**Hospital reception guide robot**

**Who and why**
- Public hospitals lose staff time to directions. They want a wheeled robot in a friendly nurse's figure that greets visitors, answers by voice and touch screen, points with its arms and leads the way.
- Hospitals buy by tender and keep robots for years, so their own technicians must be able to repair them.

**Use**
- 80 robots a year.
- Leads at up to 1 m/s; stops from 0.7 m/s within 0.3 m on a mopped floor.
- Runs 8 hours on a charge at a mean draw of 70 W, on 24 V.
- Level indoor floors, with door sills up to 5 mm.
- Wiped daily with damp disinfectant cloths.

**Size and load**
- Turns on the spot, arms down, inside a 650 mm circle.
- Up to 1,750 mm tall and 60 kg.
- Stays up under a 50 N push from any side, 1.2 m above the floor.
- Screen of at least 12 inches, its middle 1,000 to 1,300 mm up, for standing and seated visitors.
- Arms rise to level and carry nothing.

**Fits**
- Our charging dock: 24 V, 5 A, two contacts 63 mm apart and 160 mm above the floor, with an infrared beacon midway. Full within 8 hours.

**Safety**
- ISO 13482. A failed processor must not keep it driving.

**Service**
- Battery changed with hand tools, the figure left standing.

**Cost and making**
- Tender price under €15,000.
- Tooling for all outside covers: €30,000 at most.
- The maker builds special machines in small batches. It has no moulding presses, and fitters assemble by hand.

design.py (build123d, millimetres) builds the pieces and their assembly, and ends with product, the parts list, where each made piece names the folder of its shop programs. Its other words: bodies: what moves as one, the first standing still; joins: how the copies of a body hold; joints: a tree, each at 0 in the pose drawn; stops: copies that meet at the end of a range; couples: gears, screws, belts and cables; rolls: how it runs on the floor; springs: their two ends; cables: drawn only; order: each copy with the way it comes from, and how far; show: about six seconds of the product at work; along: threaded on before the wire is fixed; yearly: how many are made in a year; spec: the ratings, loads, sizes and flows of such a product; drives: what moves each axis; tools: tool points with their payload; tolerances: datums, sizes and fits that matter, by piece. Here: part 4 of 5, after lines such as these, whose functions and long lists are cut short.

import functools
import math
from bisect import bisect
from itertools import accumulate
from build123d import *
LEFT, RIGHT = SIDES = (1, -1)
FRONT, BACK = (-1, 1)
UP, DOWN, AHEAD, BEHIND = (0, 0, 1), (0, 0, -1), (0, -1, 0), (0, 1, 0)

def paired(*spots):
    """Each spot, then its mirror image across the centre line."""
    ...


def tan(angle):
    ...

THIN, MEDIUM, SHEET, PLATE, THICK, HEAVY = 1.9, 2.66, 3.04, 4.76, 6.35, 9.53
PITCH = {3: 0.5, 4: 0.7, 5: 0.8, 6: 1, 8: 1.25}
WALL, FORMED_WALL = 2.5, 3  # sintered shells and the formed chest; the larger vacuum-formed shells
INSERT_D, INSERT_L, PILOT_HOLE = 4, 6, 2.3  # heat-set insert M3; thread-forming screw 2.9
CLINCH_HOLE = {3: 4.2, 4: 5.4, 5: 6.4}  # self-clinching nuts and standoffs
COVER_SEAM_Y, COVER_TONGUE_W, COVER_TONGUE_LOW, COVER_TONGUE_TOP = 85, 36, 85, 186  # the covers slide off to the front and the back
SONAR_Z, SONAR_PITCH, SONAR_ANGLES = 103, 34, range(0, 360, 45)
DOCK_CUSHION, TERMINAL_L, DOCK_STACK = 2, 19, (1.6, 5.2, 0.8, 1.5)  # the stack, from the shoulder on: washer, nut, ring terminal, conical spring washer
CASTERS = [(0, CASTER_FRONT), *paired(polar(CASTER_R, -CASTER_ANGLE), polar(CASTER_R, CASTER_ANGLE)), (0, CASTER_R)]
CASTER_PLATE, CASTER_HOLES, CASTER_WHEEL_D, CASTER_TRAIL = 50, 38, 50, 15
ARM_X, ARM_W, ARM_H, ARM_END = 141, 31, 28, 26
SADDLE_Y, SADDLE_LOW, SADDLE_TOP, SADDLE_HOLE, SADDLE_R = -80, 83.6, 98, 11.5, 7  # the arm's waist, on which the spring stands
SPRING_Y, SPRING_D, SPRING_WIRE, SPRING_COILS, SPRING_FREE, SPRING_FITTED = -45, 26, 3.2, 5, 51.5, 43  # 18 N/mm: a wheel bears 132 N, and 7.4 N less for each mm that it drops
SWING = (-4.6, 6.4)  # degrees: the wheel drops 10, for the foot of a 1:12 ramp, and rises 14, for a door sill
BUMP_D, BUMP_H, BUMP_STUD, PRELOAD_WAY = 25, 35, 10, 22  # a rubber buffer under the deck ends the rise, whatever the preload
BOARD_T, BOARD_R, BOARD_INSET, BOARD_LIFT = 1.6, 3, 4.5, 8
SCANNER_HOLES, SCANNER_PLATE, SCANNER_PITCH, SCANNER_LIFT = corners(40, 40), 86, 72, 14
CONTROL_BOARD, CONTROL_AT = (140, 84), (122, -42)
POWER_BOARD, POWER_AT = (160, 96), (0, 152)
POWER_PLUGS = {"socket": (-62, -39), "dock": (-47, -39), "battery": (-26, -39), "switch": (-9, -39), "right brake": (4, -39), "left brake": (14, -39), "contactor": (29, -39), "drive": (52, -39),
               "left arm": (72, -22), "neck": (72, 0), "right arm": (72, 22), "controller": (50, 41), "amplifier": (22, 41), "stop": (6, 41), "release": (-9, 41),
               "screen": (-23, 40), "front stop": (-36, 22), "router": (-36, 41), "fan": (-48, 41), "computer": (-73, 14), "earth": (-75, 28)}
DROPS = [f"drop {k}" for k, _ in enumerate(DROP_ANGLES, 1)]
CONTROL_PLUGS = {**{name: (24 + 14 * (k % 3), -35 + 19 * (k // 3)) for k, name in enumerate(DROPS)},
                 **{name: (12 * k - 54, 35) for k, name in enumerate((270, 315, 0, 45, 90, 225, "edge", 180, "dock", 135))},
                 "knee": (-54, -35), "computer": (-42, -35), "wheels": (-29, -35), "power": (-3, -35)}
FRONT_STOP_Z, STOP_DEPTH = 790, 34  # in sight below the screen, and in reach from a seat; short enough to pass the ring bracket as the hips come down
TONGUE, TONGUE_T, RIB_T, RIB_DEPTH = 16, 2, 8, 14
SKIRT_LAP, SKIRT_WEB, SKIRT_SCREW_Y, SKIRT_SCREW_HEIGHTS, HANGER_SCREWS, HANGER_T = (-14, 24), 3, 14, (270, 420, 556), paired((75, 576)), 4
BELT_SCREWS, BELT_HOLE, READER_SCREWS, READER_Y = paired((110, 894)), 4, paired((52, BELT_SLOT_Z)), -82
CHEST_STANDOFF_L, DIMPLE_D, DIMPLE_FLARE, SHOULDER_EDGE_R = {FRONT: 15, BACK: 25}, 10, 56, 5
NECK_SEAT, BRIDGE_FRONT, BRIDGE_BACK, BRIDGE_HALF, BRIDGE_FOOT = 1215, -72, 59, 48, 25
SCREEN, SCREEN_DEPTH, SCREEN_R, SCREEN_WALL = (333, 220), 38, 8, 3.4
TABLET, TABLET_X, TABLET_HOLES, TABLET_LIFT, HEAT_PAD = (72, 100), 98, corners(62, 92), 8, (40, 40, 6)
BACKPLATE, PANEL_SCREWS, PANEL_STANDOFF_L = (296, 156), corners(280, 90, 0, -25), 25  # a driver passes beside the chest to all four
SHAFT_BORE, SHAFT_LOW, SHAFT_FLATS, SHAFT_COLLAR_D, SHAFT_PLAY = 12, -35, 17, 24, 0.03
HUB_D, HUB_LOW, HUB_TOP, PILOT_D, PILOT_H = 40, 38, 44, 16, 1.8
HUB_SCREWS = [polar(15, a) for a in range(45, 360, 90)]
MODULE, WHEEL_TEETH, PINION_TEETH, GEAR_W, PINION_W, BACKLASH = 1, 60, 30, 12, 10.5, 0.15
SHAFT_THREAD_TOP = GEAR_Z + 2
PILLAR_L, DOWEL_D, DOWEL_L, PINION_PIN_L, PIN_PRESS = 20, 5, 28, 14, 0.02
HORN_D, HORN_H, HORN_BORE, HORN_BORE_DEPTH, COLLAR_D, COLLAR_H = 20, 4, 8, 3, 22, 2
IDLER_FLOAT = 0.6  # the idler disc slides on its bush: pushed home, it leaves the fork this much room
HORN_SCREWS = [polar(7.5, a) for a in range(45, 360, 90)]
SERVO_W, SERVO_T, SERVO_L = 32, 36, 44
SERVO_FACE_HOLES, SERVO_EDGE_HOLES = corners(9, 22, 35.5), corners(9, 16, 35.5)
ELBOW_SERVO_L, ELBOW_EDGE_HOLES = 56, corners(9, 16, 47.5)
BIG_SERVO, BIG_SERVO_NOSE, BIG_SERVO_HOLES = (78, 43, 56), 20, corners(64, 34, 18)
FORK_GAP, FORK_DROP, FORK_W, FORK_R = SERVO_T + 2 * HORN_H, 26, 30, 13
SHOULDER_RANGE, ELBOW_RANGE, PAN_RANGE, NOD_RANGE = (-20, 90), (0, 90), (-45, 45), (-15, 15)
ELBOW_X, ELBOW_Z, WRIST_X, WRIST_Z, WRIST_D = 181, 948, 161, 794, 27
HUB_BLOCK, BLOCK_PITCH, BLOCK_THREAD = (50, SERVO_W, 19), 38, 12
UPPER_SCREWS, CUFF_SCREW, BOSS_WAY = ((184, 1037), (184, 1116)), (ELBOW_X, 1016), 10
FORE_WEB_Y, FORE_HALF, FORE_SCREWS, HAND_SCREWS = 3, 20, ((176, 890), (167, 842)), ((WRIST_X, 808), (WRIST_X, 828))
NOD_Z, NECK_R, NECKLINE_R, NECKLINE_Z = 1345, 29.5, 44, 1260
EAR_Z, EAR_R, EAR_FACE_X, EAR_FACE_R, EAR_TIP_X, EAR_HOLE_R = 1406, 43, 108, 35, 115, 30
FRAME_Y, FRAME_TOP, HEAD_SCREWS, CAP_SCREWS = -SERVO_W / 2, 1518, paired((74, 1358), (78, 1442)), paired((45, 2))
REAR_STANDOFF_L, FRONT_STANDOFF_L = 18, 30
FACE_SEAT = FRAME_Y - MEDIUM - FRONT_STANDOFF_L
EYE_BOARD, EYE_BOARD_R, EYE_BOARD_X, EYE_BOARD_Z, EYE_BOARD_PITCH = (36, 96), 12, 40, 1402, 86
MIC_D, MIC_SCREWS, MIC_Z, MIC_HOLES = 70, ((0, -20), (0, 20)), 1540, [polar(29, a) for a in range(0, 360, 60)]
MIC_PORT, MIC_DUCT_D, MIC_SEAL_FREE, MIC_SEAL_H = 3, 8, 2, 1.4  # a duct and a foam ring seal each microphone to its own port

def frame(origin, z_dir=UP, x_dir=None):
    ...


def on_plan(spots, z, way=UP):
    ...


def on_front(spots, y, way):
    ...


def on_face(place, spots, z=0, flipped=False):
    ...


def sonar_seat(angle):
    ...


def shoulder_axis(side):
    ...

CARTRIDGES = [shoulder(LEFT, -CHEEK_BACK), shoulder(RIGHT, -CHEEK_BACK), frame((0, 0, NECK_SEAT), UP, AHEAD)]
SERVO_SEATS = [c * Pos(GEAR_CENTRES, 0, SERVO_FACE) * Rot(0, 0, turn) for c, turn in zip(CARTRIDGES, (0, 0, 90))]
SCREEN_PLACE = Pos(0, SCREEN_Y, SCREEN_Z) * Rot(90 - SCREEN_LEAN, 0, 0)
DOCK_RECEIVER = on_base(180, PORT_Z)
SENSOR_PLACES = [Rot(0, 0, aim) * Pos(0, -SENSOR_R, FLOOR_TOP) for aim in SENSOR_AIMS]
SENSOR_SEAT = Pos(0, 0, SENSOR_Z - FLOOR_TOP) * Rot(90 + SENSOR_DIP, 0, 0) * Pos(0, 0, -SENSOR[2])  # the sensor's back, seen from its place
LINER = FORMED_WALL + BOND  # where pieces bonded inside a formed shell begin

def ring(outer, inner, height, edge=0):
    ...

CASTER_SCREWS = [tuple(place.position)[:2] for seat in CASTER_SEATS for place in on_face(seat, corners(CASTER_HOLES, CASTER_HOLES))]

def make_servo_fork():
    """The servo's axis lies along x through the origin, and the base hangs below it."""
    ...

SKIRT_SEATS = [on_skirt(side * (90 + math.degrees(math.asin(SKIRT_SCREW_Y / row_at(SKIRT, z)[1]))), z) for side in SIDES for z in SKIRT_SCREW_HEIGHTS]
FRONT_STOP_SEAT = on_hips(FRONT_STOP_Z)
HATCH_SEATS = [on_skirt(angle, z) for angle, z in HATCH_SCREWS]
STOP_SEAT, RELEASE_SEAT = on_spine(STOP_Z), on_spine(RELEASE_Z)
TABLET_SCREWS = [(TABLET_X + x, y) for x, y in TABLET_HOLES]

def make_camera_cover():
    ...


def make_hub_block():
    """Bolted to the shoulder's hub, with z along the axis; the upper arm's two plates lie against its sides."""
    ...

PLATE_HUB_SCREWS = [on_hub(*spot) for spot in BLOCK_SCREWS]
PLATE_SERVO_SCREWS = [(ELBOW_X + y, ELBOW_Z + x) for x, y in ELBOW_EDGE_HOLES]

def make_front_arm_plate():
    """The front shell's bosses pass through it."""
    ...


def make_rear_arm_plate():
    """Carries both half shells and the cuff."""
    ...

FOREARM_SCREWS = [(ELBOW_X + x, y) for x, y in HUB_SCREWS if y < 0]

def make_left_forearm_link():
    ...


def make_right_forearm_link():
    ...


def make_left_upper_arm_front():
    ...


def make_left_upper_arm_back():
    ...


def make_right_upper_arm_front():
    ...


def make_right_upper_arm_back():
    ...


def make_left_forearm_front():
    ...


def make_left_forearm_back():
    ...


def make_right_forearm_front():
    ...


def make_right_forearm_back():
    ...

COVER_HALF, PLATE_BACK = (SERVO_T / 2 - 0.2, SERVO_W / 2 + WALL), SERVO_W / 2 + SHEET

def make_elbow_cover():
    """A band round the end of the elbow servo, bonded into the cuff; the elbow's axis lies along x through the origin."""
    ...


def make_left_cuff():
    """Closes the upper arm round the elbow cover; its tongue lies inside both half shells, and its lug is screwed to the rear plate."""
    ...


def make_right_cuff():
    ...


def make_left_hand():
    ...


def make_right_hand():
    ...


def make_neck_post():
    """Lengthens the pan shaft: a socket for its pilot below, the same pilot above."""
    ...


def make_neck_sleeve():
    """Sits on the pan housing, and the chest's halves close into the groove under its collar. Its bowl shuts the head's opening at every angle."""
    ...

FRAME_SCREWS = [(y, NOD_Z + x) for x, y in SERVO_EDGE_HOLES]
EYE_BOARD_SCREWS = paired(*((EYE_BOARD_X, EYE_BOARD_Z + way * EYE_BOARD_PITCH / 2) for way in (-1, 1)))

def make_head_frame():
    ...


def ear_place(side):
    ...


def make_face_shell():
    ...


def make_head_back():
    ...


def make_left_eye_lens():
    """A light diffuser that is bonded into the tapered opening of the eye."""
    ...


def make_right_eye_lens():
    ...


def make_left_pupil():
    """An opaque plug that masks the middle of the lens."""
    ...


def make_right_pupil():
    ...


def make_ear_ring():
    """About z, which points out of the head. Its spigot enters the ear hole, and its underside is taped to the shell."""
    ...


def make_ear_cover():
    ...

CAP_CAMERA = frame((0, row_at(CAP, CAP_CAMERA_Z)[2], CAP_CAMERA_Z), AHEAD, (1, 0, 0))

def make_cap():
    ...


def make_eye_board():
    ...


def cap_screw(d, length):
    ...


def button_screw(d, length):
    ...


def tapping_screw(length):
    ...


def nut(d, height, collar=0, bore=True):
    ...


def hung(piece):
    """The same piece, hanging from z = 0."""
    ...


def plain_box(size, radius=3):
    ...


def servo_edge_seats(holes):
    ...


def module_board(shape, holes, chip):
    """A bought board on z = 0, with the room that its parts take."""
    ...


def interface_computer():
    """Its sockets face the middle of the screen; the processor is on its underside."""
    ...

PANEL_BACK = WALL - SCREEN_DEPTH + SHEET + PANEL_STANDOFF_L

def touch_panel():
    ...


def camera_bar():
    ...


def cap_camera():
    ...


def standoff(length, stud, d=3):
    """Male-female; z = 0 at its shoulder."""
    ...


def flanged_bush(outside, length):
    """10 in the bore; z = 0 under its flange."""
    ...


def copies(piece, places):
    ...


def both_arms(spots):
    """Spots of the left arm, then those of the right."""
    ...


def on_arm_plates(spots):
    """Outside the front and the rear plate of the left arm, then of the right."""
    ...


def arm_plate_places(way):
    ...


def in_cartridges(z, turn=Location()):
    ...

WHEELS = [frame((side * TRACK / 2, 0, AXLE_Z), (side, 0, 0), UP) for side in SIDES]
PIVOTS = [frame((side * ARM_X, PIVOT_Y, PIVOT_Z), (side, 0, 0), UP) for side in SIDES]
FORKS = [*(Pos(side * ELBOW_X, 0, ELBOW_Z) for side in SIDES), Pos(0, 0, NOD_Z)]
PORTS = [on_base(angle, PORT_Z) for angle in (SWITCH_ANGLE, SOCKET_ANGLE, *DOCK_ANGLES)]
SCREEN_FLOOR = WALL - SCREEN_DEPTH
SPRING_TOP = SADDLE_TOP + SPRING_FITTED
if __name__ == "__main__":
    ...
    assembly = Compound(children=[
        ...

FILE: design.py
        *copies(ring(CLINCH_HOLE[3], 3, TABLET_LIFT), on_face(SCREEN_PLACE, TABLET_SCREWS, SCREEN_FLOOR)),  # Computer standoff
        SCREEN_PLACE * Pos(TABLET_X, 0, SCREEN_FLOOR + SHEET) * plain_box(HEAT_PAD),  # Heat pad-1
        SCREEN_PLACE * Pos(TABLET_X, 0, SCREEN_FLOOR + TABLET_LIFT) * interface_computer(),  # Interface computer-1
        *copies(button_screw(3, 6), on_face(SCREEN_PLACE, TABLET_SCREWS, SCREEN_FLOOR + TABLET_LIFT + BOARD_T)),  # Computer screw
        SCREEN_PLACE * touch_panel(),  # Touch panel-1
        *copies(standoff(PANEL_STANDOFF_L, 4), on_face(SCREEN_PLACE, PANEL_SCREWS, PANEL_BACK, True)),  # Panel standoff
        *copies(button_screw(3, 10), on_face(SCREEN_PLACE, PANEL_SCREWS, -SCREEN_DEPTH, True)),  # Panel screw
        SCREEN_PLACE * make_camera_cover(),  # Camera cover-1
        SCREEN_PLACE * camera_bar(),  # Camera bar-1
        *copies(make_hub_block(), in_cartridges(HUB_TOP)[:2]),  # Hub block
        *copies(cap_screw(4, 25), [place for c in CARTRIDGES[:2] for place in on_face(c, HUB_SCREWS, HUB_TOP + HUB_BLOCK[2])]),  # Hub screw, thread lock
        *copies(flanged_bush(SHAFT_BORE + 0.04, 17), in_cartridges(HUB_TOP + HUB_BLOCK[2])[:2]),  # Cable bush
        *copies(make_front_arm_plate(), arm_plate_places(FRONT)),  # Front arm plate
        *copies(make_rear_arm_plate(), arm_plate_places(BACK)),  # Rear arm plate
        *copies(button_screw(5, 12), on_arm_plates(PLATE_HUB_SCREWS)),  # Block screw, thread lock
        *copies(button_screw(3, 8), on_arm_plates(PLATE_SERVO_SCREWS)),  # Elbow screw, thread lock
        *copies(make_elbow_cover(), FORKS[:2]),  # Elbow cover
        *copies(button_screw(3, 6), on_front(both_arms([CUFF_SCREW]), PLATE_BACK + WALL, BACK)),  # Cuff screw
        make_left_cuff(),  # Left cuff-1
        make_right_cuff(),  # Right cuff-1
        *copies(make_servo_fork(), FORKS),  # Servo fork
        *copies(button_screw(3, 5), [place for fork in FORKS for way in SIDES for place in on_face(fork * frame((0, 0, 0), (way, 0, 0), UP), HORN_SCREWS, FORK_GAP / 2 + THIN)]),  # Horn screw, thread lock
        make_left_forearm_link(),  # Left forearm link-1
        make_right_forearm_link(),  # Right forearm link-1
        *copies(button_screw(4, 12), on_plan(both_arms(FOREARM_SCREWS), ELBOW_Z - FORK_DROP + THIN)),  # Fork screw
        *copies(nut(4, 3.2, 1.8), on_plan(both_arms(FOREARM_SCREWS), ELBOW_Z - FORK_DROP - SHEET, DOWN)),  # Fork nut
        make_left_hand(),  # Left hand-1
        make_right_hand(),  # Right hand-1
        *copies(button_screw(3, 8), on_front(both_arms(HAND_SCREWS), FORE_WEB_Y + SHEET, BACK)),  # Hand screw
        make_left_forearm_front(),  # Left forearm front-1
        make_left_forearm_back(),  # Left forearm back-1
        make_right_forearm_front(),  # Right forearm front-1
        make_right_forearm_back(),  # Right forearm back-1
        make_left_upper_arm_front(),  # Left upper arm front-1
        make_left_upper_arm_back(),  # Left upper arm back-1
        make_right_upper_arm_front(),  # Right upper arm front-1
        make_right_upper_arm_back(),  # Right upper arm back-1
        *copies(cap_screw(3, 12), on_front(both_arms(FORE_SCREWS), FORE_WEB_Y + SHEET + WALL, BACK) + on_front(both_arms(UPPER_SCREWS), PLATE_BACK + WALL, BACK)),  # Shell screw
        *copies(cap_screw(3, 16), on_front(BELT_SCREWS, RIB_T / 2 + WALL, BACK)),  # Belt screw
        *copies(hung(ring(INSERT_D, 3, INSERT_L)), on_front(both_arms(FORE_SCREWS), FORE_WEB_Y, BACK) + on_front(both_arms(UPPER_SCREWS), SERVO_W / 2, BACK) + on_front(BELT_SCREWS, -RIB_T / 2, BACK) + on_front(both_arms(HAND_SCREWS), FORE_WEB_Y, BACK) + on_front(HEAD_SCREWS, FACE_SEAT, BACK) + [seat * Pos(0, 0, -LINER - 1) for seat in HATCH_SEATS + SKIRT_SEATS] + on_front(HANGER_SCREWS, SKIRT_WEB / 2, BACK)),  # Insert
        make_neck_sleeve(),  # Neck sleeve-1
        Pos(0, 0, NECK_SEAT + HUB_TOP) * make_neck_post(),  # Neck post-1
        *copies(cap_screw(4, 70), on_plan(HUB_SCREWS, NOD_Z - FORK_DROP + THIN)),  # Neck screw, thread lock
        make_head_frame(),  # Head frame-1
        *copies(button_screw(3, 8), on_front(FRAME_SCREWS, FRAME_Y - MEDIUM, FRONT)),  # Head frame screw
        make_face_shell(),  # Face-1
        make_left_eye_lens(),  # Left eye lens-1
        make_right_eye_lens(),  # Right eye lens-1
        make_left_pupil(),  # Left pupil-1
        make_right_pupil(),  # Right pupil-1
        *copies(make_eye_board(), on_front(paired((EYE_BOARD_X, EYE_BOARD_Z)), FACE_SEAT, FRONT)),  # Eye board
        *copies(button_screw(3, 6), on_front(EYE_BOARD_SCREWS, FACE_SEAT - BOARD_T, FRONT)),  # Eye board screw
        *copies(standoff(FRONT_STANDOFF_L, 6), on_front(HEAD_SCREWS, FACE_SEAT, BACK) + on_front(EYE_BOARD_SCREWS, FRAME_Y - MEDIUM, FRONT)),  # Front standoff
        *copies(nut(3, 2.4), on_front(EYE_BOARD_SCREWS, FRAME_Y, BACK)),  # Standoff nut
        *copies(standoff(REAR_STANDOFF_L, 8), on_front(HEAD_SCREWS, FRAME_Y, BACK)),  # Rear standoff
        make_head_back(),  # Head back-1
        *copies(cap_screw(3, 8), on_front(HEAD_SCREWS, FRAME_Y + REAR_STANDOFF_L + WALL, BACK) + on_plan(CAP_SCREWS, FRAME_TOP + WALL)),  # Head screw
        *copies(make_ear_ring(), map(ear_place, SIDES)),  # Ear ring
        *copies(make_ear_cover(), [ear_place(side) * Pos(0, 0, EAR_FACE_X) for side in SIDES]),  # Ear cover
        make_cap(),  # Cap-1
        CAP_CAMERA * cap_camera(),  # Cap camera-1
        *copies(ring(MIC_DUCT_D, MIC_PORT, MIC_SEAL_FREE), on_plan(MIC_HOLES, MIC_Z + MIC_SEAL_H, DOWN)),  # Microphone seal
        frame((0, 0, MIC_Z), DOWN, (1, 0, 0)) * module_board(Circle(MIC_D / 2), MIC_SCREWS, (40, 22, 6)),  # Microphone array-1
        *copies(tapping_screw(9.5), on_front(READER_SCREWS, READER_Y + 1.6, BACK) + on_plan(MIC_SCREWS, MIC_Z - BOARD_T, DOWN)),  # Module screw
    ])


# The product

WHITE, PINK, BLACK, ZINC, ALU = "white paint", "#ee86d2 paint", "black paint", "zinc steel", "aluminium"
STEEL, CUT_STEEL, BAR_ALU, SHEET_ALU = "mild steel S235", "free-cutting steel 11SMnPb30", "aluminium 6061-T6", "aluminium 5052-H32"
ARMS = ((1, "left", "Left", LEFT), (2, "right", "Right", RIGHT))


def made(material, finish, *names):
    return {name: {"folder": name.lower().replace(" ", "_"), "material": material, "finish": finish} for name in names}


def unit(name, finish, grams, **more):
    return {"bought": name, "finish": finish, "grams": grams, **more}


def tapped(places, d, depth):
    return [{"male": False, "d": d, "pitch": PITCH[d], "from": list(p.position), "to": list((p * Pos(0, 0, -depth)).position)} for p in places]


def thread(d, pitch, z0, z1, male=True):
    return {"male": male, "d": d, "pitch": pitch, "from": [0, 0, z0], "to": [0, 0, z1]}


def n(name, first=1, last=None):
    """The names of a piece's copies."""
    return [f"{name}-{k}" for k in range(first, (last or first) + 1)]


def nth(name, k, count):
    """The copies of the k-th set of so many."""
    return n(name, (k - 1) * count + 1, k * count)


def one(*names):
    return [f"{name}-1" for name in names]


def put(names, way=None, travel=30):
    return {"put": names, **({"from": [round(v, 4) for v in way], "travel": travel} if way is not None else {})}


def group(name, *steps):
    return {"group": name, "steps": list(steps)}


def out_of(place, sign=1):
    return Plane(place).z_dir * sign


def horn_threads(thickness):
    return tapped(on_plan(HORN_SCREWS, HORN_H), 3, HORN_H - 0.1) + tapped(on_plan(HORN_SCREWS, -thickness - HORN_H, DOWN), 3, HORN_H - IDLER_FLOAT)


CASTER = "swivel caster 50 mm, plate 50 x 50, offset 15, 40 kg"
HUB_MOTOR = "brushless hub motor 6.5 inch 24 V 150 W 5 N m, with Hall sensors, 1024-line encoder and spring-applied brake 4 N m"
SHOULDER_SERVO = "bus servo 24 V 30 W, 232:1, 3.2 N m rated, 12 N m stall, 12-bit absolute encoder"
SMALL_SERVO = "bus servo 24 V 15 W, 200:1, 2 N m rated, 6 N m stall, 12-bit absolute encoder"
ELBOW_SERVO = "bus servo in a long case, 24 V 15 W, 200:1, 2 N m rated, 6 N m stall, 12-bit absolute encoder"
BEARING = "ball bearing 6904-2RS 20 x 37 x 9"

PIECES = {
    **made(STEEL, BLACK, "Chassis plate", "Deck", "Column", "Column foot", "Column head", "Gusset", "Skirt floor", "Battery tray", "Battery strap", "Scanner plate"),
    **made(STEEL, ZINC, "Axle clamp", "Pivot bracket", "Ring bracket", "Neck bridge", "Left screen bracket", "Right screen bracket", "Servo fork", "Sensor bracket"),
    **made("structural steel S355", ZINC, "Shoulder beam", "Left forearm link", "Right forearm link"),
    **made("wear steel 450 HB", "blackened steel", "Stop plate"),
    **made(CUT_STEEL, "blackened steel", "Inner spacer", "Outer spacer", "Thrust ring"),
    **made("steel C45", "blackened steel", "Gear wheel", "Pinion"),
    "Hollow shaft": {"folder": "hollow_shaft", "material": "alloy steel 42CrMo4", "finish": "blackened steel", "threads": [thread(20, 1, SHAFT_LOW, SHAFT_THREAD_TOP)]},
    **made(BAR_ALU, ALU, "Swing arm", "Deck post", "Cover post", "Bearing housing", "Neck post", "Hub block"),
    **made(BAR_ALU, "black anodised aluminium", "Skirt post"),
    **made(SHEET_ALU, ALU, "Shoulder servo plate", "Neck servo plate", "Front arm plate", "Rear arm plate", "Screen backplate", "Head frame"),
    **made("spring steel", "blackened steel", "Suspension spring"),
    **made("acetal (POM)", "black plastic", "Spring cap"),
    **made("brass C360", "nickel", "Dock contact"),
    **made("ABS", WHITE, "Base cover front", "Base cover back", "Skirt front", "Skirt back", "Hip front", "Hip back", "Chest front", "Chest back", "Camera cover"),
    **made("ABS", PINK, "Bumper rim"),
    **made("ABS", "white plastic", "Hip rib"),
    "Face": {"folder": "face_shell", "material": "PA12", "finish": WHITE},
    **made("PA12", WHITE, "Waist", "Screen pedestal", "Screen housing", "Head back"),
    **made("PA12", "white plastic", "Hip lug", "Hatch frame", "Left skirt rib", "Right skirt rib", "Cover tongue"),
    **made("PA12", WHITE, "Hatch", "Neck sleeve", "Elbow cover", "Ear cover", *(f"{arm} {part} {half}" for arm in ("Left", "Right") for part in ("upper arm", "forearm") for half in ("front", "back"))),
    **made("PA12", "#dfe2e6 paint", "Left hand", "Right hand"),
    **made("PA12", PINK, "Knee band", "Belt front", "Belt back", "Chest band", "Left cuff", "Right cuff", "Left shoulder trim", "Right shoulder trim", "Ear ring", "Cap"),
    **made("resin", "#b8f4f8 plastic", "Left eye lens", "Right eye lens"),
    **made("resin", "black plastic", "Left pupil", "Right pupil"),
    **made("FR4", "green plastic", "Power board", "Controller board", "Eye board"),
    "Caster plate": unit(CASTER, ZINC, 70),
    "Caster fork": unit(CASTER, ZINC, 70),
    "Caster wheel": unit(CASTER, "grey rubber", 45),
    "Hub motor stator": unit(HUB_MOTOR, "steel", 1500),
    "Hub motor wheel": unit(HUB_MOTOR, "black rubber", 1700),
    "Pivot bush": unit("flanged plain bearing 10 x 12 x 12", "bronze", 5, material="phosphor bronze"),
    "Pivot screw": unit("shoulder screw ISO 7379 10 x 40, M8", "blackened steel", 39, threads=[thread(8, 1.25, -40, -53)]),
    "Battery": unit("lithium battery 24 V 30 Ah with 60 A protection board and thermistor", "blue plastic", 5000),
    "Battery pad": unit("self-adhesive foam pad 6 mm", "black rubber", 2, material="foam"),
    "Motor driver": unit("dual hub motor driver 24 V 2 x 15 A, 30 A peak, RS-485", "black anodised aluminium", 420),
    "Contactor": unit("sealed DC contactor 80 A, coil 24 V 4 W", "black plastic", 190),
    "Fuse block": unit("covered fuse block with negative bar, MIDI fuse 60 A and blade fuse 15 A", "black plastic", 130),
    "Safety edge": unit("pressure-sensitive foam safety edge 38 x 18, 1750 long, switches in 2 mm, 10 mm overtravel, self-adhesive, with 8k2 end resistor", "#ee86d2 plastic", 330, material="foam"),
    "Floor sensor": unit("time-of-flight depth camera module, 60 x 36 degrees, 0.2 to 2.5 m, USB 5 V 0.8 W", "black plastic", 8),
    "Drop sensor": unit("infrared cliff sensor 5 V 0.1 W, push-pull output, high while the floor lies within 95 mm", "black plastic", 6),
    "Bump buffer": unit("rubber buffer 25 x 35 with an M6 x 10 stud", "black rubber", 28, threads=[thread(6, 1, 0, -BUMP_STUD)]),
    "Axle edging": unit("rubber edge strip for 5 mm plate, 115 long", "black rubber", 3, material="rubber"),
    "Contact cushion": unit("rubber washer 10 x 18 x 2", "black rubber", 0.4, material="rubber EPDM"),
    "Ring terminal": unit("crimp ring terminal M6 for 1.5 mm2, tinned", "tin", 1.2, material="copper"),
    "Terminal washer": unit("conical spring washer DIN 6796 M6, pressed flat", ZINC, 1.4),
    "Microphone seal": unit("self-adhesive closed-cell foam ring 3 x 8 x 2", "black rubber", 0.02, material="foam"),
    "Dock receiver": unit("infrared receiver for the dock's beacon, 5 V 0.05 W, 16 mm barrel", "black plastic", 6),
    "Board spacer": unit("brass spacer 6 x 3.2 x 8", "brass", 1.4),
    "Scanner spacer": unit("aluminium spacer 8 x 4.3 x 14", ALU, 1.4),
    **{name: unit(f"hexagon standoff M4 x {length}, male-female, steel", ZINC, round(length / 3, 1), threads=[thread(4, 0.7, 0, -6), thread(4, 0.7, length, length - 8, False)])
       for name, length in (("Pillar", PILLAR_L), ("Front chest standoff", CHEST_STANDOFF_L[FRONT]), ("Rear chest standoff", CHEST_STANDOFF_L[BACK]))},
    "Laser scanner": unit("360 degree laser scanner 5 V 2.5 W, 12 m", "black plastic", 190, threads=tapped(on_plan(SCANNER_HOLES, 0, DOWN), 3, 8)),
    **{name: unit("rubber grommet 16 mm, for a 20 mm hole", "black rubber", 1.2, material="rubber") for name in ("Sonar grommet", "Cable grommet")},
    "Screen grommet": unit("rubber grommet 20 mm, for a 24 mm hole", "black rubber", 1.5, material="rubber"),
    "Deck edging": unit("rubber edge strip for 5 mm plate, 230 long", "black rubber", 6, material="rubber"),
    "Floor edging": unit("rubber edge strip for 2 mm sheet, 230 long", "black rubber", 5, material="rubber"),
    "Hem strip": unit("foam edge strip for 2 mm sheet, 1450 long", "black rubber", 25, material="foam"),
    "Cable tie": unit("nylon cable tie 4.8 x 250", "black plastic", 1.4, material="PA6", flexible=True),
    "Sonar pair": unit("ultrasonic sensor module 5 V 0.1 W, two 16 mm transducers, 40 kHz", "black plastic", 14),
    "Knee sonar": unit("ultrasonic sensor 5 V 0.1 W, one 16 mm transducer, 40 kHz", "black plastic", 8),
    "Power switch": unit("latching push switch 22 mm, 24 V 5 A", "stainless steel", 30, threads=[thread(22, 1, 0, -30)]),
    "Emergency stop button": unit("emergency stop button 22 mm, 34 deep, latching, 2 NC, 24 V 5 A", "red plastic", 45, threads=[thread(22, 1, 0, -STOP_DEPTH)]),
    "Brake release button": unit("momentary push button 16 mm, 24 V 2 A", "stainless steel", 15, threads=[thread(16, 1, 0, -24)]),
    "Switch nut": unit("panel nut M22 x 1", ZINC, 4, threads=[thread(22, 1, 0, 3, False)]),
    "Charge socket": unit("GX16 panel socket, 3 poles, 7 A", "chrome", 15, threads=[thread(16, 1, 0, -16)]),
    "Socket nut": unit("panel nut M16 x 1", ZINC, 3, threads=[thread(16, 1, 0, 3, False)]),
    "Navigation computer": unit("fanless industrial computer 24 V 15 W", "dark grey paint", 750),
    "Router": unit("Wi-Fi router 12 V 3 W", "black plastic", 140),
    "Fan": unit("fan 60 x 25, 12 V 1.2 W", "black plastic", 60),
    "Card reader": unit("insert card reader, USB 5 V 0.5 W", "black plastic", 55),
    "Bearing outer ring": unit(BEARING, "steel", 26),
    "Bearing inner ring": unit(BEARING, "steel", 12),
    "Circlip": unit("internal retaining clip DIN 472 37 x 1.5", "blackened steel", 4, material="spring steel", flexible=True),
    "Stop buffer": unit("rubber sleeve 8 x 11.5 x 5", "black rubber", 0.3, material="rubber"),
    "Shoulder servo case": unit(SHOULDER_SERVO, "black anodised aluminium", 440, threads=tapped(on_plan(BIG_SERVO_HOLES, 0), 3, 7)),
    "Shoulder servo output": unit(SHOULDER_SERVO, ALU, 25, threads=horn_threads(BIG_SERVO[2])),
    "Elbow servo case": unit(ELBOW_SERVO, "black anodised aluminium", 185, threads=tapped(servo_edge_seats(ELBOW_EDGE_HOLES), 3, 7)),
    "Elbow servo output": unit(ELBOW_SERVO, ALU, 15, threads=horn_threads(SERVO_T)),
    "Servo case": unit(SMALL_SERVO, "black anodised aluminium", 165, threads=tapped(on_plan(SERVO_FACE_HOLES, 0) + servo_edge_seats(SERVO_EDGE_HOLES), 3, 7)),
    "Servo output": unit(SMALL_SERVO, ALU, 15, threads=horn_threads(SERVO_T)),
    "Speaker": unit("loudspeaker 52 mm, 4 ohm 5 W", "black plastic", 85),
    "Amplifier": unit("stereo amplifier module 24 V 2 x 5 W", "black plastic", 20),
    "Interface computer": unit("single-board computer 12 V 8 W, Ethernet, four USB", "green plastic", 110),
    "Heat pad": unit("self-adhesive thermal gap pad 40 x 40 x 6", "grey rubber", 25, material="silicone"),
    "Touch panel": unit("13.3 inch touch screen 12 V 7 W, with cover glass", "#14161f plastic", 750, threads=tapped(on_plan(PANEL_SCREWS, PANEL_BACK, DOWN), 3, 5)),
    "Camera bar": unit("face camera with infrared lamp, USB 5 V 1.5 W", "black plastic", 15),
    "Cap camera": unit("wide-angle camera module, USB 5 V 0.5 W", "black plastic", 4),
    "Microphone array": unit("six-microphone array, USB 5 V 0.5 W", "green plastic", 18),
    **{name: unit(f"hexagon standoff M3 x {length}, male-female", "brass", length / 5, threads=[thread(3, 0.5, 0, -stud), thread(3, 0.5, length, length - 8, False)])
       for name, length, stud in (("Front standoff", FRONT_STANDOFF_L, 6), ("Rear standoff", REAR_STANDOFF_L, 8), ("Panel standoff", PANEL_STANDOFF_L, 4))},
    "Skirt washer": unit("large washer ISO 7093 M3", ZINC, 0.35),
    "Rim washer": unit("large washer ISO 7093 M4", ZINC, 0.8),
    **{name: unit("large washer ISO 7093 M6", ZINC, 2.8) for name in ("Cover washer", "Contact washer")},
    "Cable bush": unit("flanged nylon bush 10 x 12 x 17", "white plastic", 0.9, material="PA6"),
    **{name: {"bought": size} for size, names in {
        "ISO7380 M3x5": ["Horn screw, thread lock", "Drop sensor screw"], "ISO7380 M3x6": ["Audio screw", "Eye board screw", "Computer screw", "Cuff screw", "Sensor screw"],
        "ISO7380 M3x8": ["Servo screw", "Elbow screw, thread lock", "Hand screw", "Head frame screw", "Scanner screw"], "ISO7380 M3x10": ["Hatch screw", "Panel screw", "Skirt screw"], "ISO7380 M3x14": ["Board screw", "Pinion screw, thread lock"],
        "ISO7380 M4x6": ["Unit screw, thread lock"], "ISO7380 M4x8": ["Rim screw", "Chest screw"], "ISO7380 M4x10": ["Floor bracket screw", "Pillar screw, thread lock"], "ISO7380 M4x12": ["Fork screw", "Screen screw"],
        "ISO7380 M4x20": ["Scanner plate screw"], "ISO7380 M5x8": ["Caster screw", "Screen bracket screw"],
        "ISO7380 M5x10": ["Frame screw", "Bracket screw, thread lock", "Tray screw, thread lock"], "ISO7380 M5x12": ["Block screw, thread lock"], "ISO7380 M6x12": ["Floor screw"], "ISO7380 M6x16": ["Post screw", "Beam screw, thread lock"],
        "ISO4762 M3x8": ["Head screw"], "ISO4762 M3x12": ["Shell screw"], "ISO4762 M3x16": ["Belt screw"], "ISO4762 M4x10": ["Housing screw"],
        "ISO4762 M4x25": ["Hub screw, thread lock"], "ISO4762 M4x30": ["Fan screw"], "ISO4762 M4x70": ["Neck screw, thread lock"], "ISO4762 M5x6": ["Stop screw, thread lock"],
        "ISO4762 M6x25": ["Clamp screw, thread lock"], "ISO4762 M6x60": ["Column bolt"], "ISO4762 M8x25": ["Foot screw"], "ISO4017 M8x90": ["Spring bolt"],
        "ISO4032 M3": ["Standoff nut"], "ISO4032 M8": ["Spring bolt nut"], "ISO10511 M4": ["Fork nut"], "ISO4032 M6": ["Contact nut"], "ISO7040 M6": ["Column nut"], "ISO7040 M8": ["Pivot nut", "Preload nut", "Foot nut"],
        "ISO4035 M20x1": ["Shaft nut"], "ISO2338 5x12": ["Column dowel"], "ISO2338 5x28": ["Servo dowel"], "ISO2338 8x14": ["Pinion pin"], "CLINCH M3": ["Clinch nut M3"], "CLINCH M4": ["Clinch nut M4"], "CLINCH M5": ["Bracket nut"], "STANDOFF M3x8": ["Computer standoff"],
        "DIN137 M4": ["Chest washer", "Screen washer"], "DIN137 M5": ["Waist washer"], "INSERT M3x6": ["Insert"], "TAPPING 2.9x9.5": ["Module screw"]}.items() for name in names},
}


def rotor(k):
    """What turns with the hollow shaft of a cartridge."""
    return n("Bearing inner ring", k + 3) + [f"{name}-{k}" for name in ("Bearing inner ring", "Hollow shaft", "Inner spacer", "Thrust ring", "Stop plate", "Gear wheel", "Shaft nut")]


def servo(k):
    """The case and output of the servo that drives a cartridge."""
    return [f"Shoulder servo case-{k}", f"Shoulder servo output-{k}"] if k < 3 else ["Servo case-2", "Servo output-2"]


def hinge(name, on, moves, at, axis, swing=None, **more):
    return {"name": name, "type": "hinge", "on": on, "moves": moves, "at": list(at), "axis": list(axis), **({"range": list(swing)} if swing else {}), **more}


BODIES, JOINTS, DRIVES, COUPLES, STOPS, SPRINGS = {"chassis": ["Chassis plate-1"]}, [], [], [], [], []
for k, (x, y) in enumerate(CASTERS, 1):
    BODIES |= {f"caster fork {k}": n("Caster fork", k), f"caster wheel {k}": n("Caster wheel", k)}
    JOINTS += [hinge(f"caster swivel {k}", "chassis", f"caster fork {k}", (x, y, 55), UP),
               hinge(f"caster roll {k}", f"caster fork {k}", f"caster wheel {k}", (x, y + CASTER_TRAIL, CASTER_WHEEL_D / 2), (1, 0, 0))]
for k, arm, Arm, side in ARMS:
    BODIES |= {
        f"{arm} swing arm": n("Swing arm", k) + n("Axle clamp", k) + n("Hub motor stator", k) + nth("Clamp screw, thread lock", k, 2) + nth("Pivot bush", k, 2),
        f"{arm} wheel": n("Hub motor wheel", k),
        f"{arm} shoulder pinion": servo(k)[1:] + n("Pinion", k) + n("Pinion pin", k) + nth("Pinion screw, thread lock", k, 4),
        f"{arm} upper arm": rotor(k) + one(f"{Arm} cuff", f"{Arm} upper arm front", f"{Arm} upper arm back")
        + [f"{name}-{k}" for name in ("Hub block", "Cable bush", "Front arm plate", "Rear arm plate", "Elbow servo case", "Elbow cover", "Cuff screw")]
        + nth("Hub screw, thread lock", k, 4) + nth("Block screw, thread lock", k, 4) + nth("Elbow screw, thread lock", k, 8) + nth("Shell screw", k + 2, 2) + nth("Insert", k + 2, 2),
        f"{arm} forearm": one(f"{Arm} forearm link", f"{Arm} hand", f"{Arm} forearm front", f"{Arm} forearm back") + n("Elbow servo output", k) + n("Servo fork", k) + nth("Horn screw, thread lock", k, 8)
        + nth("Fork screw", k, 2) + nth("Fork nut", k, 2) + nth("Hand screw", k, 2) + nth("Shell screw", k, 2) + nth("Insert", k, 2) + nth("Insert", k + 5, 2),
    }
    JOINTS += [hinge(f"{arm} suspension", "chassis", f"{arm} swing arm", PIVOTS[k - 1].position, (1, 0, 0), SWING),
               hinge(f"{arm} wheel", f"{arm} swing arm", f"{arm} wheel", WHEELS[k - 1].position, (1, 0, 0)),
               hinge(f"{arm} shoulder", "chassis", f"{arm} upper arm", (CARTRIDGES[k - 1] * Pos(0, 0, 14)).position, shoulder_axis(side) * -side, SHOULDER_RANGE),
               hinge(f"{arm} shoulder pinion", "chassis", f"{arm} shoulder pinion", SERVO_SEATS[k - 1].position, shoulder_axis(side) * -side),
               hinge(f"{arm} elbow", f"{arm} upper arm", f"{arm} forearm", (side * ELBOW_X, 0, ELBOW_Z), (-1, 0, 0), ELBOW_RANGE)]
    DRIVES += [{"joint": f"{arm} wheel", "by": [f"Hub motor stator-{k}", f"Hub motor wheel-{k}"], "rated": 5, "peak": 15, "speed": 834, "brake": True},
               {"joint": f"{arm} shoulder", "by": servo(k), "rated": 6, "peak": 8, "speed": 60},  # at the peak the servo limits its current and gives way
               {"joint": f"{arm} elbow", "by": [f"Elbow servo case-{k}", f"Elbow servo output-{k}"], "rated": 2, "peak": 6, "speed": 60}]
    COUPLES.append({"follows": f"{arm} shoulder pinion", "drive": f"{arm} shoulder", "ratio": -WHEEL_TEETH / PINION_TEETH, "between": [f"Pinion-{k}", f"Gear wheel-{k}"]})
    STOPS += [{"joint": f"{arm} suspension", "at": at, "between": [f"Swing arm-{k}", f"{stop}-{k}"]} for at, stop in zip(SWING, ("Spring bolt nut", "Bump buffer"))]
    SPRINGS.append({"copy": f"Suspension spring-{k}", "from": [f"{arm} swing arm", [side * ARM_X, SPRING_Y, SADDLE_TOP]], "to": ["chassis", [side * ARM_X, SPRING_Y, SPRING_TOP]]})
BODIES |= {
    "pan pinion": servo(3)[1:] + n("Pinion", 3) + n("Pinion pin", 3) + nth("Pinion screw, thread lock", 3, 4),
    "neck": rotor(3) + one("Neck post") + n("Neck screw, thread lock", 1, 4) + n("Servo fork", 3) + n("Servo output", 1) + nth("Horn screw, thread lock", 3, 8),
    "head": n("Servo case", 1) + one("Head frame", "Face", "Head back", "Cap", "Cap camera", "Microphone array", "Left eye lens", "Right eye lens", "Left pupil", "Right pupil")
    + n("Microphone seal", 1, 6) + n("Head frame screw", 1, 4) + n("Eye board", 1, 2) + n("Eye board screw", 1, 4) + n("Front standoff", 1, 8) + n("Rear standoff", 1, 4)
    + n("Head screw", 1, 6) + n("Ear ring", 1, 2) + n("Ear cover", 1, 2) + n("Insert", 15, 18) + n("Module screw", 3, 4) + n("Standoff nut", 1, 4) + n("Clinch nut M3", 15, 16),
}
JOINTS += [hinge("head pan", "chassis", "neck", (0, 0, NECK_SEAT + 14), UP, PAN_RANGE),
           hinge("pan pinion", "chassis", "pan pinion", SERVO_SEATS[2].position, UP),
           hinge("head nod", "neck", "head", (0, 0, NOD_Z), (1, 0, 0), NOD_RANGE)]
DRIVES += [{"joint": "head pan", "by": servo(3), "rated": 3, "peak": 8, "speed": 60},  # at the peak the servo limits its current and gives way
           {"joint": "head nod", "by": ["Servo case-1", "Servo output-1"], "rated": 2, "peak": 6, "speed": 45}]
COUPLES.append({"follows": "pan pinion", "drive": "head pan", "ratio": -WHEEL_TEETH / PINION_TEETH, "between": ["Pinion-3", "Gear wheel-3"]})


def joined(how, host, guests):
    return [[guest, host, how] for guest in guests]


def vesa_nuts(k):
    return n("Clinch nut M4", 20 + k) + n("Clinch nut M4", 22 + k)


INSERT_HOSTS = [f"{arm} {part} front-1" for part in ("forearm", "upper arm") for arm in ("Left", "Left", "Right", "Right")] + ["Belt front-1"] * 2 + ["Left hand-1"] * 2 + ["Right hand-1"] * 2 + ["Face-1"] * 4 + ["Hatch frame-1"] * 4
INSERT_HOSTS += [f"{arm} skirt rib-1" for arm in ("Left", "Left", "Left", "Right", "Right", "Right", "Left", "Right")]
SONAR_COVERS = ["Base cover back-1" if sonar_seat(angle).position.Y > COVER_SEAM_Y else "Base cover front-1" for angle in SONAR_ANGLES]

JOINS = [
    *joined("weld", "Column foot-1", one("Column") + n("Gusset", 1, 4)), *joined("weld", "Column-1", one("Column head") + n("Gusset", 1, 4)),  # MIG fillets, in a jig that holds foot and head parallel
    *joined("press", "Column head-1", n("Column dowel", 1, 2)), *joined("press", "Chassis plate-1", n("Axle edging", 1, 2)),
    *(join for k, cover in enumerate(SONAR_COVERS, 1) for join in joined("press", cover, nth("Sonar grommet", k, 2))),
    *joined("press", "Sonar grommet-17", one("Base cover back", "Dock receiver")), *joined("press", "Sonar grommet-18", one("Knee band", "Knee sonar")),
    *(join for k in range(1, 9) for join in joined("press", f"Sonar pair-{k}", nth("Sonar grommet", k, 2))),
    *joined("press", "Shoulder beam-1", n("Cable grommet", 1, 4)), *joined("press", "Chassis plate-1", n("Cable grommet", 5)), *joined("press", "Neck bridge-1", one("Screen grommet")),
    *joined("press", "Shoulder beam-1", n("Servo dowel", 1, 4)), *joined("press", "Neck bridge-1", n("Servo dowel", 5, 6)), *([f"Pinion pin-{k}", f"Pinion-{k}", "press"] for k in (1, 2, 3)),
    *joined("press", "Deck-1", one("Deck edging")), *joined("press", "Skirt floor-1", one("Floor edging", "Hem strip")),  # strips that are cut to length and pushed onto the edge, drawn as rings
    *joined("press", "Skirt floor-1", n("Clinch nut M4", 1, 20) + n("Clinch nut M3", 1, 14)),
    *joined("press", "Head frame-1", n("Clinch nut M3", 15, 16)), *joined("press", "Screen backplate-1", n("Computer standoff", 1, 4)),
    *([f"Stop buffer-{k}", f"Stop screw, thread lock-{k}", "press"] for k in range(1, 7)),  # stretched over the screw's head
    *joined("tie", "Column-1", n("Cable tie", 1, 3)),
    *([f"Battery pad-{k}", f"Battery strap-{k}", "glue"] for k in (1, 2)), *joined("glue", "Bumper rim-1", one("Safety edge")), *joined("glue", "Screen backplate-1", one("Heat pad")), *joined("glue", "Cap-1", n("Microphone seal", 1, 6)),  # self-adhesive
    *joined("glue", "Base cover front-1", n("Cover tongue", 1, 2)), *joined("glue", "Chest front-1", one("Screen pedestal", "Left shoulder trim", "Right shoulder trim")),
    *joined("glue", "Skirt front-1", one("Left skirt rib", "Right skirt rib")), *joined("glue", "Skirt back-1", one("Hatch frame")),
    *(join for k, half in ((1, "front"), (2, "back")) for join in joined("glue", f"Hip {half}-1", n("Hip rib", 1, 2) + n("Hip lug", k) + one("Knee band"))),
    *joined("glue", "Waist-1", one("Chest band")),
    *joined("glue", "Screen housing-1", one("Camera cover")),
    *joined("glue", "Camera cover-1", one("Camera bar")), *joined("glue", "Cap-1", one("Cap camera")),  # foam tape, which peels off
    *([f"Shaft nut-{k}", f"Hollow shaft-{k}", "glue"] for k in (1, 2, 3)),  # removable thread lock
    *([f"Insert-{k}", host, "press"] for k, host in enumerate(INSERT_HOSTS, 1)),  # melted in with a hot iron
]
for k, arm, Arm, side in ARMS:
    JOINS += joined("press", f"Swing arm-{k}", nth("Pivot bush", k, 2)) + joined("clamp", f"Axle clamp-{k}", n("Hub motor stator", k))
    JOINS += joined("glue", f"{Arm} eye lens-1", one("Face", f"{Arm} pupil")) + joined("glue", f"Elbow cover-{k}", one(f"{Arm} cuff")) + joined("glue", f"Ear ring-{k}", n("Ear cover", k))
    JOINS += joined("glue", "Head back-1", n("Ear ring", k))  # foam tape, which peels off to open the head
    JOINS += joined("press", f"Hub block-{k}", n("Cable bush", k))
    JOINS += joined("press", f"Pivot bracket-{k}", nth("Bracket nut", k, 2)) + joined("press", f"{Arm} screen bracket-1", vesa_nuts(k))


def suspension_steps(k, arm, side):
    out = Vector(side, 0, 0)
    return [group(f"{arm} pivot", put(n("Pivot bracket", k)), put(nth("Bracket nut", k, 2), UP)),
            group(f"{arm} suspension", put(n("Swing arm", k)), put(n("Pivot bush", 2 * k - 1), out), put(n("Pivot bush", 2 * k), -out),
                  put([f"@{arm} pivot"], DOWN, 40), put(n("Pivot screw", k), out, 60), put(n("Pivot nut", k), -out)),
            put([f"@{arm} suspension"], UP, 100), put(nth("Bracket screw, thread lock", k, 2), DOWN)]


def wheel_steps(k):
    return [put(n("Hub motor stator", k) + n("Hub motor wheel", k), DOWN, 150), put(n("Axle clamp", k), DOWN), put(nth("Clamp screw, thread lock", k, 2), DOWN, 40)]


def cartridge_steps(k):
    out = out_of(CARTRIDGES[k - 1])
    bearings = [n("Bearing outer ring", j) + n("Bearing inner ring", j) for j in (k, k + 3)]
    plate, spacers, screws = (n("Shoulder servo plate", k), nth("Pillar", k, 4), nth("Pillar screw, thread lock", k, 4)) if k < 3 else (one("Neck servo plate"), n("Pillar", 9, 11), n("Pillar screw, thread lock", 9, 11))
    stack = [n(name, k) for name in ("Thrust ring", "Stop plate", "Gear wheel", "Shaft nut")]
    return [group(f"cartridge {k}", put(n("Bearing housing", k)), put(bearings[0], out, 40), put(n("Outer spacer", k), out), put(n("Inner spacer", k), out), put(bearings[1], out),
                  put(n("Circlip", k), out), put(n("Hollow shaft", k), out, 80)),
            group(f"pinion {k}", put(n("Pinion", k)), put(n("Pinion pin", k), out)),
            group(f"servo {k}", put(servo(k)), put(plate, out), put(nth("Servo screw", k, 4), out), put([f"@pinion {k}"], out), put(nth("Pinion screw, thread lock", k, 4), out))], \
        [put(nth("Servo dowel", k, 2), out, 35), put([f"@cartridge {k}"], out, 45), put(nth("Housing screw", k, 4), out, 45), put(nth("Stop screw, thread lock", k, 2), -out, 12), put(nth("Stop buffer", k, 2), -out, 10),
         *(put(piece, -out, 40) for piece in stack),
         put(spacers, -out, 45), put([f"@servo {k}"], -out, 22), put(screws, -out)]


def arm_steps(k, arm, Arm, side):
    out = shoulder_axis(side)
    plates = [step for plate, j, way in (("Front", 2 * k - 1, AHEAD), ("Rear", 2 * k, BEHIND))
              for step in (put(n(f"{plate} arm plate", k), way), put(nth("Elbow screw, thread lock", j, 4), way))]
    return [group(f"{arm} hand", put(one(f"{Arm} hand")), put(nth("Insert", k + 5, 2), BEHIND)),
            group(f"{arm} cuff", put(one(f"{Arm} cuff")), put(n("Elbow cover", k), DOWN)),
            group(f"{arm} forearm", put(n("Servo fork", k)), put(one(f"{Arm} forearm link"), DOWN), put(nth("Fork screw", k, 2), UP, 45), put(nth("Fork nut", k, 2), DOWN),
                  put([f"@{arm} hand"], AHEAD), put(nth("Hand screw", k, 2), BEHIND)),
            group(f"{arm} arm", put(n("Elbow servo case", k) + n("Elbow servo output", k)), *plates, put(n("Hub block", k), out),
                  put(nth("Block screw, thread lock", 2 * k - 1, 2), AHEAD), put(nth("Block screw, thread lock", 2 * k, 2), BEHIND),
                  put([f"@{arm} cuff"], DOWN, 110), put(n("Cuff screw", k), BEHIND), put([f"@{arm} forearm"], DOWN, 45),
                  put(nth("Horn screw, thread lock", 2 * k - 1, 4), (1, 0, 0)), put(nth("Horn screw, thread lock", 2 * k, 4), (-1, 0, 0))),
            put([f"@{arm} arm"], out), put(nth("Hub screw, thread lock", k, 4), out), put(n("Cable bush", k), out)]


def arm_shell_steps(k, Arm):
    return [step for part, j in (("forearm", k), ("upper arm", k + 2)) for step in (
        group(f"{Arm} {part} shell", put(one(f"{Arm} {part} front")), put(nth("Insert", j, 2), BEHIND)),
        put([f"@{Arm} {part} shell"], AHEAD, 70), put(one(f"{Arm} {part} back"), BEHIND, 60), put(nth("Shell screw", j, 2), BEHIND, 45))]


def chest_screws(k, way):
    return [put(nth(name, k, 4), way, 50) for name in ("Chest washer", "Chest screw")]


def ring_steps(k):
    return [put(n("Ring bracket", 2 * k - 1), BEHIND), put(n("Ring bracket", 2 * k), AHEAD), put(nth("Column bolt", k, 2), AHEAD, 65), put(nth("Column nut", k, 2), BEHIND)]


def contact_steps(k, port):
    stack = [n(name, k) for name in ("Contact cushion", "Contact washer", "Contact nut", "Ring terminal", "Terminal washer")] + [n("Contact nut", k + 2)]
    return [put(n("Dock contact", k), out_of(port), 40), *(put(piece, out_of(port, -1), 40) for piece in stack)]


def sonar_steps(cover):
    return [step for k, angle in enumerate(SONAR_ANGLES, 1) if SONAR_COVERS[k - 1] == cover
            for step in (put(nth("Sonar grommet", k, 2), out_of(sonar_seat(angle))), put(n("Sonar pair", k), out_of(sonar_seat(angle), -1)))]


def skirt_rib_group(k, arm, Arm):
    inserts = [put(n("Insert", j), out_of(seat)) for j, seat in enumerate(SKIRT_SEATS, 23)]
    return group(f"{arm} skirt rib", put(one(f"{Arm} skirt rib")), *inserts[3 * k - 3:3 * k], put(n("Insert", 28 + k), BEHIND))


BENCH, FITTING = zip(*(cartridge_steps(k) for k in (1, 2, 3)))
SCREEN_OUT = out_of(SCREEN_PLACE)
ORDER = [  # the cables are laid and plugged as each level is built, which the steps leave out
    group("rim", put(one("Bumper rim")), put(one("Safety edge"), UP, 45)),
    put(one("Chassis plate")), put(n("Cable grommet", 5), UP), *(put(n("Axle edging", k), (side, 0, 0), 10) for k, _, _, side in ARMS), put(["@rim"], DOWN), put(n("Rim washer", 1, 8), DOWN), put(n("Rim screw", 1, 8), DOWN),
    *(put(n("Caster plate", k) + n("Caster fork", k) + n("Caster wheel", k), DOWN, 45) for k, _ in enumerate(CASTERS, 1)), put(n("Caster screw", 1, len(CASTER_SCREWS)), DOWN),
    put(n("Spring bolt", 1, 2), DOWN, 90), put(n("Spring bolt nut", 1, 2), UP, 90),
    *(step for k, arm, _, side in ARMS for step in suspension_steps(k, arm, side)),
    put(n("Suspension spring", 1, 2), UP, 60), put(n("Spring cap", 1, 2), UP, 50), put(n("Preload nut", 1, 2), UP),
    *wheel_steps(1), *wheel_steps(2),
    put(n("Drop sensor", 1, 6), UP), put(n("Drop sensor screw", 1, 12), UP), put(one("Motor driver", "Contactor", "Fuse block"), UP), put(n("Unit screw, thread lock", 1, 8), UP),
    *(group(f"strap {k}", put(n("Battery strap", k)), put(n("Battery pad", k), DOWN)) for k in (1, 2)),
    put(one("Battery tray"), UP), put(one("Battery"), BEHIND, 260), put(["@strap 1"], UP), put(["@strap 2"], UP), put(n("Tray screw, thread lock", 1, 4), UP),
    put(n("Deck post", 1, 4), UP), put(n("Post screw", 1, 4), DOWN),
    group("column", put(one("Column foot")), put(one("Column"), UP), put(n("Gusset", 1, 4), UP), put(one("Column head"), UP), put(n("Column dowel", 1, 2), UP)),
    group("deck", put(one("Deck")), put(one("Deck edging"), UP, 10), put(n("Bump buffer", 1, 2), DOWN), put(["@column"], UP), put(n("Foot screw", 1, 4), DOWN), put(n("Foot nut", 1, 4), UP),
          put(n("Cover post", 1, 4) + n("Skirt post", 1, 2), UP), put(n("Post screw", 9, 14), DOWN)),
    put(["@deck"], UP), put(n("Post screw", 5, 8), UP),
    group("floor", put(one("Skirt floor")), put(n("Clinch nut M4", 1, 20) + n("Clinch nut M3", 1, 14), DOWN), put(one("Floor edging"), UP, 10), put(one("Hem strip"), UP, 10)),
    put(["@floor"], UP, 900), put(n("Floor screw", 1, 2), UP), *ring_steps(1), put(n("Floor bracket screw", 1, 4), UP),
    group("front cover", put(one("Base cover front")), put(n("Cover tongue", 1, 2), DOWN, 130), *sonar_steps("Base cover front-1")),
    group("back cover", put(one("Base cover back")), *sonar_steps("Base cover back-1"), put(n("Sonar grommet", 17), out_of(DOCK_RECEIVER)), put(one("Dock receiver"), out_of(DOCK_RECEIVER, -1)),
          *(step for port, part, fastener in zip(PORTS, one("Power switch", "Charge socket"), one("Switch nut", "Socket nut"))
            for step in (put([part], out_of(port), 40), put([fastener], out_of(port, -1), 40))), *contact_steps(1, PORTS[2]), *contact_steps(2, PORTS[3])),
    put(["@front cover"], AHEAD, 360), put(["@back cover"], BEHIND, 200), put(n("Cover washer", 1, 4), UP, 40), put(n("Post screw", 15, 18), UP, 55),
    put(one("Navigation computer", "Router", "Fan"), UP), put(n("Unit screw, thread lock", 9, 16) + n("Fan screw", 1, 4), UP, 35),
    put(n("Board spacer", 1, 8), UP), put(one("Controller board", "Power board"), UP), put(n("Board screw", 1, 8), UP),
    *(group(f"floor sensor {k}", put(n("Sensor bracket", k)), put(n("Floor sensor", k), out_of(place * SENSOR_SEAT)), put(nth("Sensor screw", k, 2), out_of(place * SENSOR_SEAT))) for k, place in enumerate(SENSOR_PLACES, 1)),
    *(put([f"@floor sensor {k}"], UP) for k in (1, 2, 3)), put(n("Sensor screw", 7, 12), UP),
    group("scanner", put(one("Scanner plate")), put(one("Laser scanner"), DOWN), put(n("Scanner screw", 1, 4), UP)),
    put(n("Scanner spacer", 1, 4), UP), put(["@scanner"], UP, 50), put(n("Scanner plate screw", 1, 4), UP),
    *ring_steps(2), {"put": n("Cable tie", 1, 3), "in_place": "tied"},
    group("hip 1", put(one("Hip front")), put(n("Hip lug", 1), BEHIND), put(n("Emergency stop button", 2), out_of(FRONT_STOP_SEAT), 45), put(n("Switch nut", 3), out_of(FRONT_STOP_SEAT, -1), 45)),
    group("hip 2", put(one("Hip back")), put(n("Hip lug", 2), AHEAD)),
    group("hips", put(one("Knee band")), put(n("Sonar grommet", 18), AHEAD), put(one("Knee sonar"), BEHIND), put(["@hip 1"], AHEAD, 120), put(n("Hip rib", 1, 2), BEHIND), put(["@hip 2"], BEHIND, 120)),
    put(["@hips"], UP, 650), put(n("Frame screw", 1, 4), UP, 50),
    *(skirt_rib_group(k, arm, Arm) for k, arm, Arm, _ in ARMS),
    group("skirt front", put(one("Skirt front")), *(put([f"@{arm} skirt rib"], (-side, 0, 0)) for _, arm, _, side in ARMS)),
    group("hatch frame", put(one("Hatch frame")), *(put(n("Insert", k), out_of(seat)) for k, seat in enumerate(HATCH_SEATS, 19))),
    group("skirt back", put(one("Skirt back")), put(["@hatch frame"], AHEAD)),
    put(["@skirt front"], AHEAD, 270), put(n("Skirt screw", 7, 8), BEHIND), put(["@skirt back"], BEHIND, 250),
    *(put(n(name, k), out_of(seat)) for k, seat in enumerate(SKIRT_SEATS, 1) for name in ("Skirt washer", "Skirt screw")),
    put(one("Hatch"), BEHIND), *(put(n("Hatch screw", k), out_of(seat)) for k, seat in enumerate(HATCH_SEATS, 1)),
    *ring_steps(3), put(one("Waist"), UP, 200), put(n("Waist washer", 1, 4), UP), put(n("Frame screw", 5, 8), UP), put(one("Chest band"), UP, 130),
    group("belt", put(one("Belt front")), put(n("Insert", 9, 10), BEHIND), put(one("Card reader"), BEHIND), put(n("Module screw", 1, 2), BEHIND)),
    put(["@belt"], AHEAD, 120), put(one("Belt back"), BEHIND, 120), put(n("Belt screw", 1, 2), BEHIND, 80),
    *(step for steps in BENCH for step in steps),
    group("shoulders", put(one("Shoulder beam")), put(n("Cable grommet", 1, 4), UP), put(one("Amplifier"), UP), put(n("Audio screw", 9, 10), UP), *FITTING[0], *FITTING[1]), put(["@shoulders"], UP), put(n("Beam screw, thread lock", 1, 4), UP),
    group("bridge", put(one("Neck bridge")), put(one("Screen grommet"), BEHIND, 10), *FITTING[2], put(n("Speaker", 1, 2), AHEAD), put(n("Audio screw", 1, 8), AHEAD)), put(["@bridge"], UP, 160), put(n("Frame screw", 9, 12), UP),
    *(group(f"{arm} screen bracket", put(one(f"{Arm} screen bracket")), put(vesa_nuts(k), -SCREEN_OUT, 10)) for k, arm, Arm, _ in ARMS),
    put(["@left screen bracket"], AHEAD), put(["@right screen bracket"], AHEAD), put(n("Screen bracket screw", 1, 4), AHEAD),
    put(one("Neck sleeve"), UP), put(one("Neck post"), UP, 50), put(n("Servo fork", 3), UP), put(n("Neck screw, thread lock", 1, 4), UP, 80),
    group("head frame", put(one("Head frame")), put(n("Clinch nut M3", 15, 16), DOWN), put(n("Front standoff", 5, 8), AHEAD), put(n("Standoff nut", 1, 4), BEHIND),
          put(n("Servo case", 1) + n("Servo output", 1), BEHIND), put(n("Head frame screw", 1, 4), AHEAD), put(n("Eye board", 1, 2), AHEAD), put(n("Eye board screw", 1, 4), AHEAD)),
    put(["@head frame"], UP, 40), put(nth("Horn screw, thread lock", 5, 4), (1, 0, 0)), put(nth("Horn screw, thread lock", 6, 4), (-1, 0, 0)),
    *(step for k, arm, Arm, side in ARMS for step in arm_steps(k, arm, Arm, side)),
    group("chest back", put(one("Chest back")), put(one("Emergency stop button"), out_of(STOP_SEAT), 45), put(n("Switch nut", 2), out_of(STOP_SEAT, -1), 45),
          put(one("Brake release button"), out_of(RELEASE_SEAT), 45), put(n("Socket nut", 2), out_of(RELEASE_SEAT, -1), 45)),
    group("chest front", put(one("Chest front")), put(one("Screen pedestal"), AHEAD)), put(n("Front chest standoff", 1, 4), AHEAD), put(n("Rear chest standoff", 1, 4), BEHIND),
    put(["@chest front"], AHEAD, 205), *chest_screws(1, AHEAD), put(["@chest back"], BEHIND, 205), *chest_screws(2, BEHIND), put(one("Left shoulder trim", "Right shoulder trim"), UP),
    *(step for k, _, Arm, _ in ARMS for step in arm_shell_steps(k, Arm)),
    group("face", put(one("Face")), put(n("Insert", 15, 18), BEHIND), put(n("Front standoff", 1, 4), BEHIND), put(one("Left eye lens", "Right eye lens"), AHEAD), put(one("Left pupil", "Right pupil"), AHEAD)),
    put(["@face"], AHEAD, 60), put(n("Rear standoff", 1, 4), BEHIND), put(one("Head back"), BEHIND, 60), put(n("Head screw", 1, 4), BEHIND, 90),
    *(step for k, _, _, side in ARMS for step in (put(n("Ear ring", k), (side, 0, 0)), put(n("Ear cover", k), (side, 0, 0)))),
    group("cap", put(one("Cap")), put(one("Cap camera"), BEHIND, 10), put(n("Microphone seal", 1, 6), DOWN), put(one("Microphone array"), DOWN), put(n("Module screw", 3, 4), DOWN)),
    put(["@cap"], UP, 70), put(n("Head screw", 5, 6), UP, 45),
    group("backplate", put(one("Screen backplate")), put(n("Computer standoff", 1, 4), -SCREEN_OUT), put(one("Heat pad"), SCREEN_OUT), put(one("Interface computer"), SCREEN_OUT), put(n("Computer screw", 1, 4), SCREEN_OUT)),
    put(one("Screen housing"), SCREEN_OUT), put(["@backplate"], SCREEN_OUT), put(n("Screen washer", 1, 4), SCREEN_OUT), put(n("Screen screw", 1, 4), SCREEN_OUT),
    group("camera", put(one("Camera cover")), put(one("Camera bar"), -SCREEN_OUT)), put(["@camera"], SCREEN_OUT),
    group("panel", put(one("Touch panel")), put(n("Panel standoff", 1, 4), -SCREEN_OUT)), put(["@panel"], SCREEN_OUT),
    put(n("Panel screw", 1, 4), -SCREEN_OUT),
]


def cable(d, colour, *way):
    """A cable along straight runs with rounded corners. A name in the way says which body carries what follows."""
    carrier, marks, through = "chassis", [], []
    for item in way:
        if isinstance(item, str):
            carrier = item
        else:
            marks.append((carrier, Vector(item)))
    runs = [(b - a).normalized() for (_, a), (_, b) in zip(marks, marks[1:])]
    for (carrier, corner), arrives, leaves in zip(marks, runs[:1] + runs, runs + runs[-1:]):
        setback = CABLE_BEND * d * tan(arrives.get_angle(leaves) / 2)
        ends = [(corner - arrives * setback, arrives), (corner + leaves * setback, leaves)] if setback > 0.05 else [(corner, leaves)]
        through += [[carrier, [round(v, 2) for v in spot], [round(v, 4) for v in heading]] for spot, heading in ends]
    return {"d": d, "finish": f"{colour} rubber", "through": through}


def along(place, *heights, x=0, y=0):
    return [(place * Pos(x, y, z)).position for z in heights]


def at_height(z, *spots):
    return [(x, y, z) for x, y in spots]


def upright(spot, *heights):
    return [(*spot, z) for z in heights]


def to_power(plug, z, x=0, y=0):
    """Down from a height into a plug of the power board."""
    return along(Pos(POWER_AT) * Pos(POWER_PLUGS[plug]), z, BOARD_TOP, x=x, y=y)


def to_controller(plug, z):
    return along(Pos(CONTROL_AT) * Pos(CONTROL_PLUGS[plug]), z, BOARD_TOP)


def off_wall(place, depth, run, z):
    """Out of the back of something in a wall of the base, then up to a height."""
    start, corner = along(place, -depth, -depth - run)
    return [start, corner, (corner.X, corner.Y, z)]


def from_deck(spot, z, turn, lane, lower=0):
    """Up through the deck's slot, round behind the column, and up through the floor's slot."""
    level = OVER_DECK - lower
    return [*upright(spot, z, level), *at_height(level, turn, (lane[0], turn[1])), *upright(lane, level, LOW_ARCH)]


def from_port(k, depth, lane, *via):
    return [*off_wall(PORTS[k], depth, 18, UNDER_COVER), *at_height(UNDER_COVER, *via, (lane[0], 130)), *upright(lane, UNDER_COVER, LOW_ARCH)]


def from_terminal(place, lane):
    barrel, turn = ((place * Pos(0, TERMINAL_L + run, DOCK_STACK[2] / 2)).position for run in (0, 14))
    return [barrel, turn, (lane[0], 130, UNDER_COVER), *upright(lane, UNDER_COVER, LOW_ARCH)]


def to_lane(plug, z):
    """Up through the floor's slot, beside the other sensors' leads, and over to the controller."""
    arch, via = (HIGH_ARCH - 3 - 3 * DROPS.index(plug), [(40, 40), (134, 15), (134, -25)]) if plug in DROPS else (HIGH_ARCH, [])
    return [*upright(lane_of(plug), z, arch), *at_height(arch, *via), *to_controller(plug, arch)]


def lane_of(plug):
    return 4.5 * list(CONTROL_PLUGS).index(plug) - 38, 75.5


def sensor_lead(plug, place, depth, run=13):
    """It lies in its cover and comes up at the seam, so that it is plugged after the cover is on."""
    x = lane_of(plug)[0]
    z = UNDER_COVER if place.position.Y < COVER_SEAM_Y else ON_DECK
    via = {315: [(-50, 45)], 0: [(-48, -40), (-40, 36)], 45: [(45, 40)], 90: [(40, 55)], "edge": [(-104, 144), (x, 116)]}.get(plug, [] if z == UNDER_COVER else [(x, 100 + x)])
    return cable(2.5, "grey", *off_wall(place, depth, run, z), *at_height(z, *via), *to_lane(plug, z))
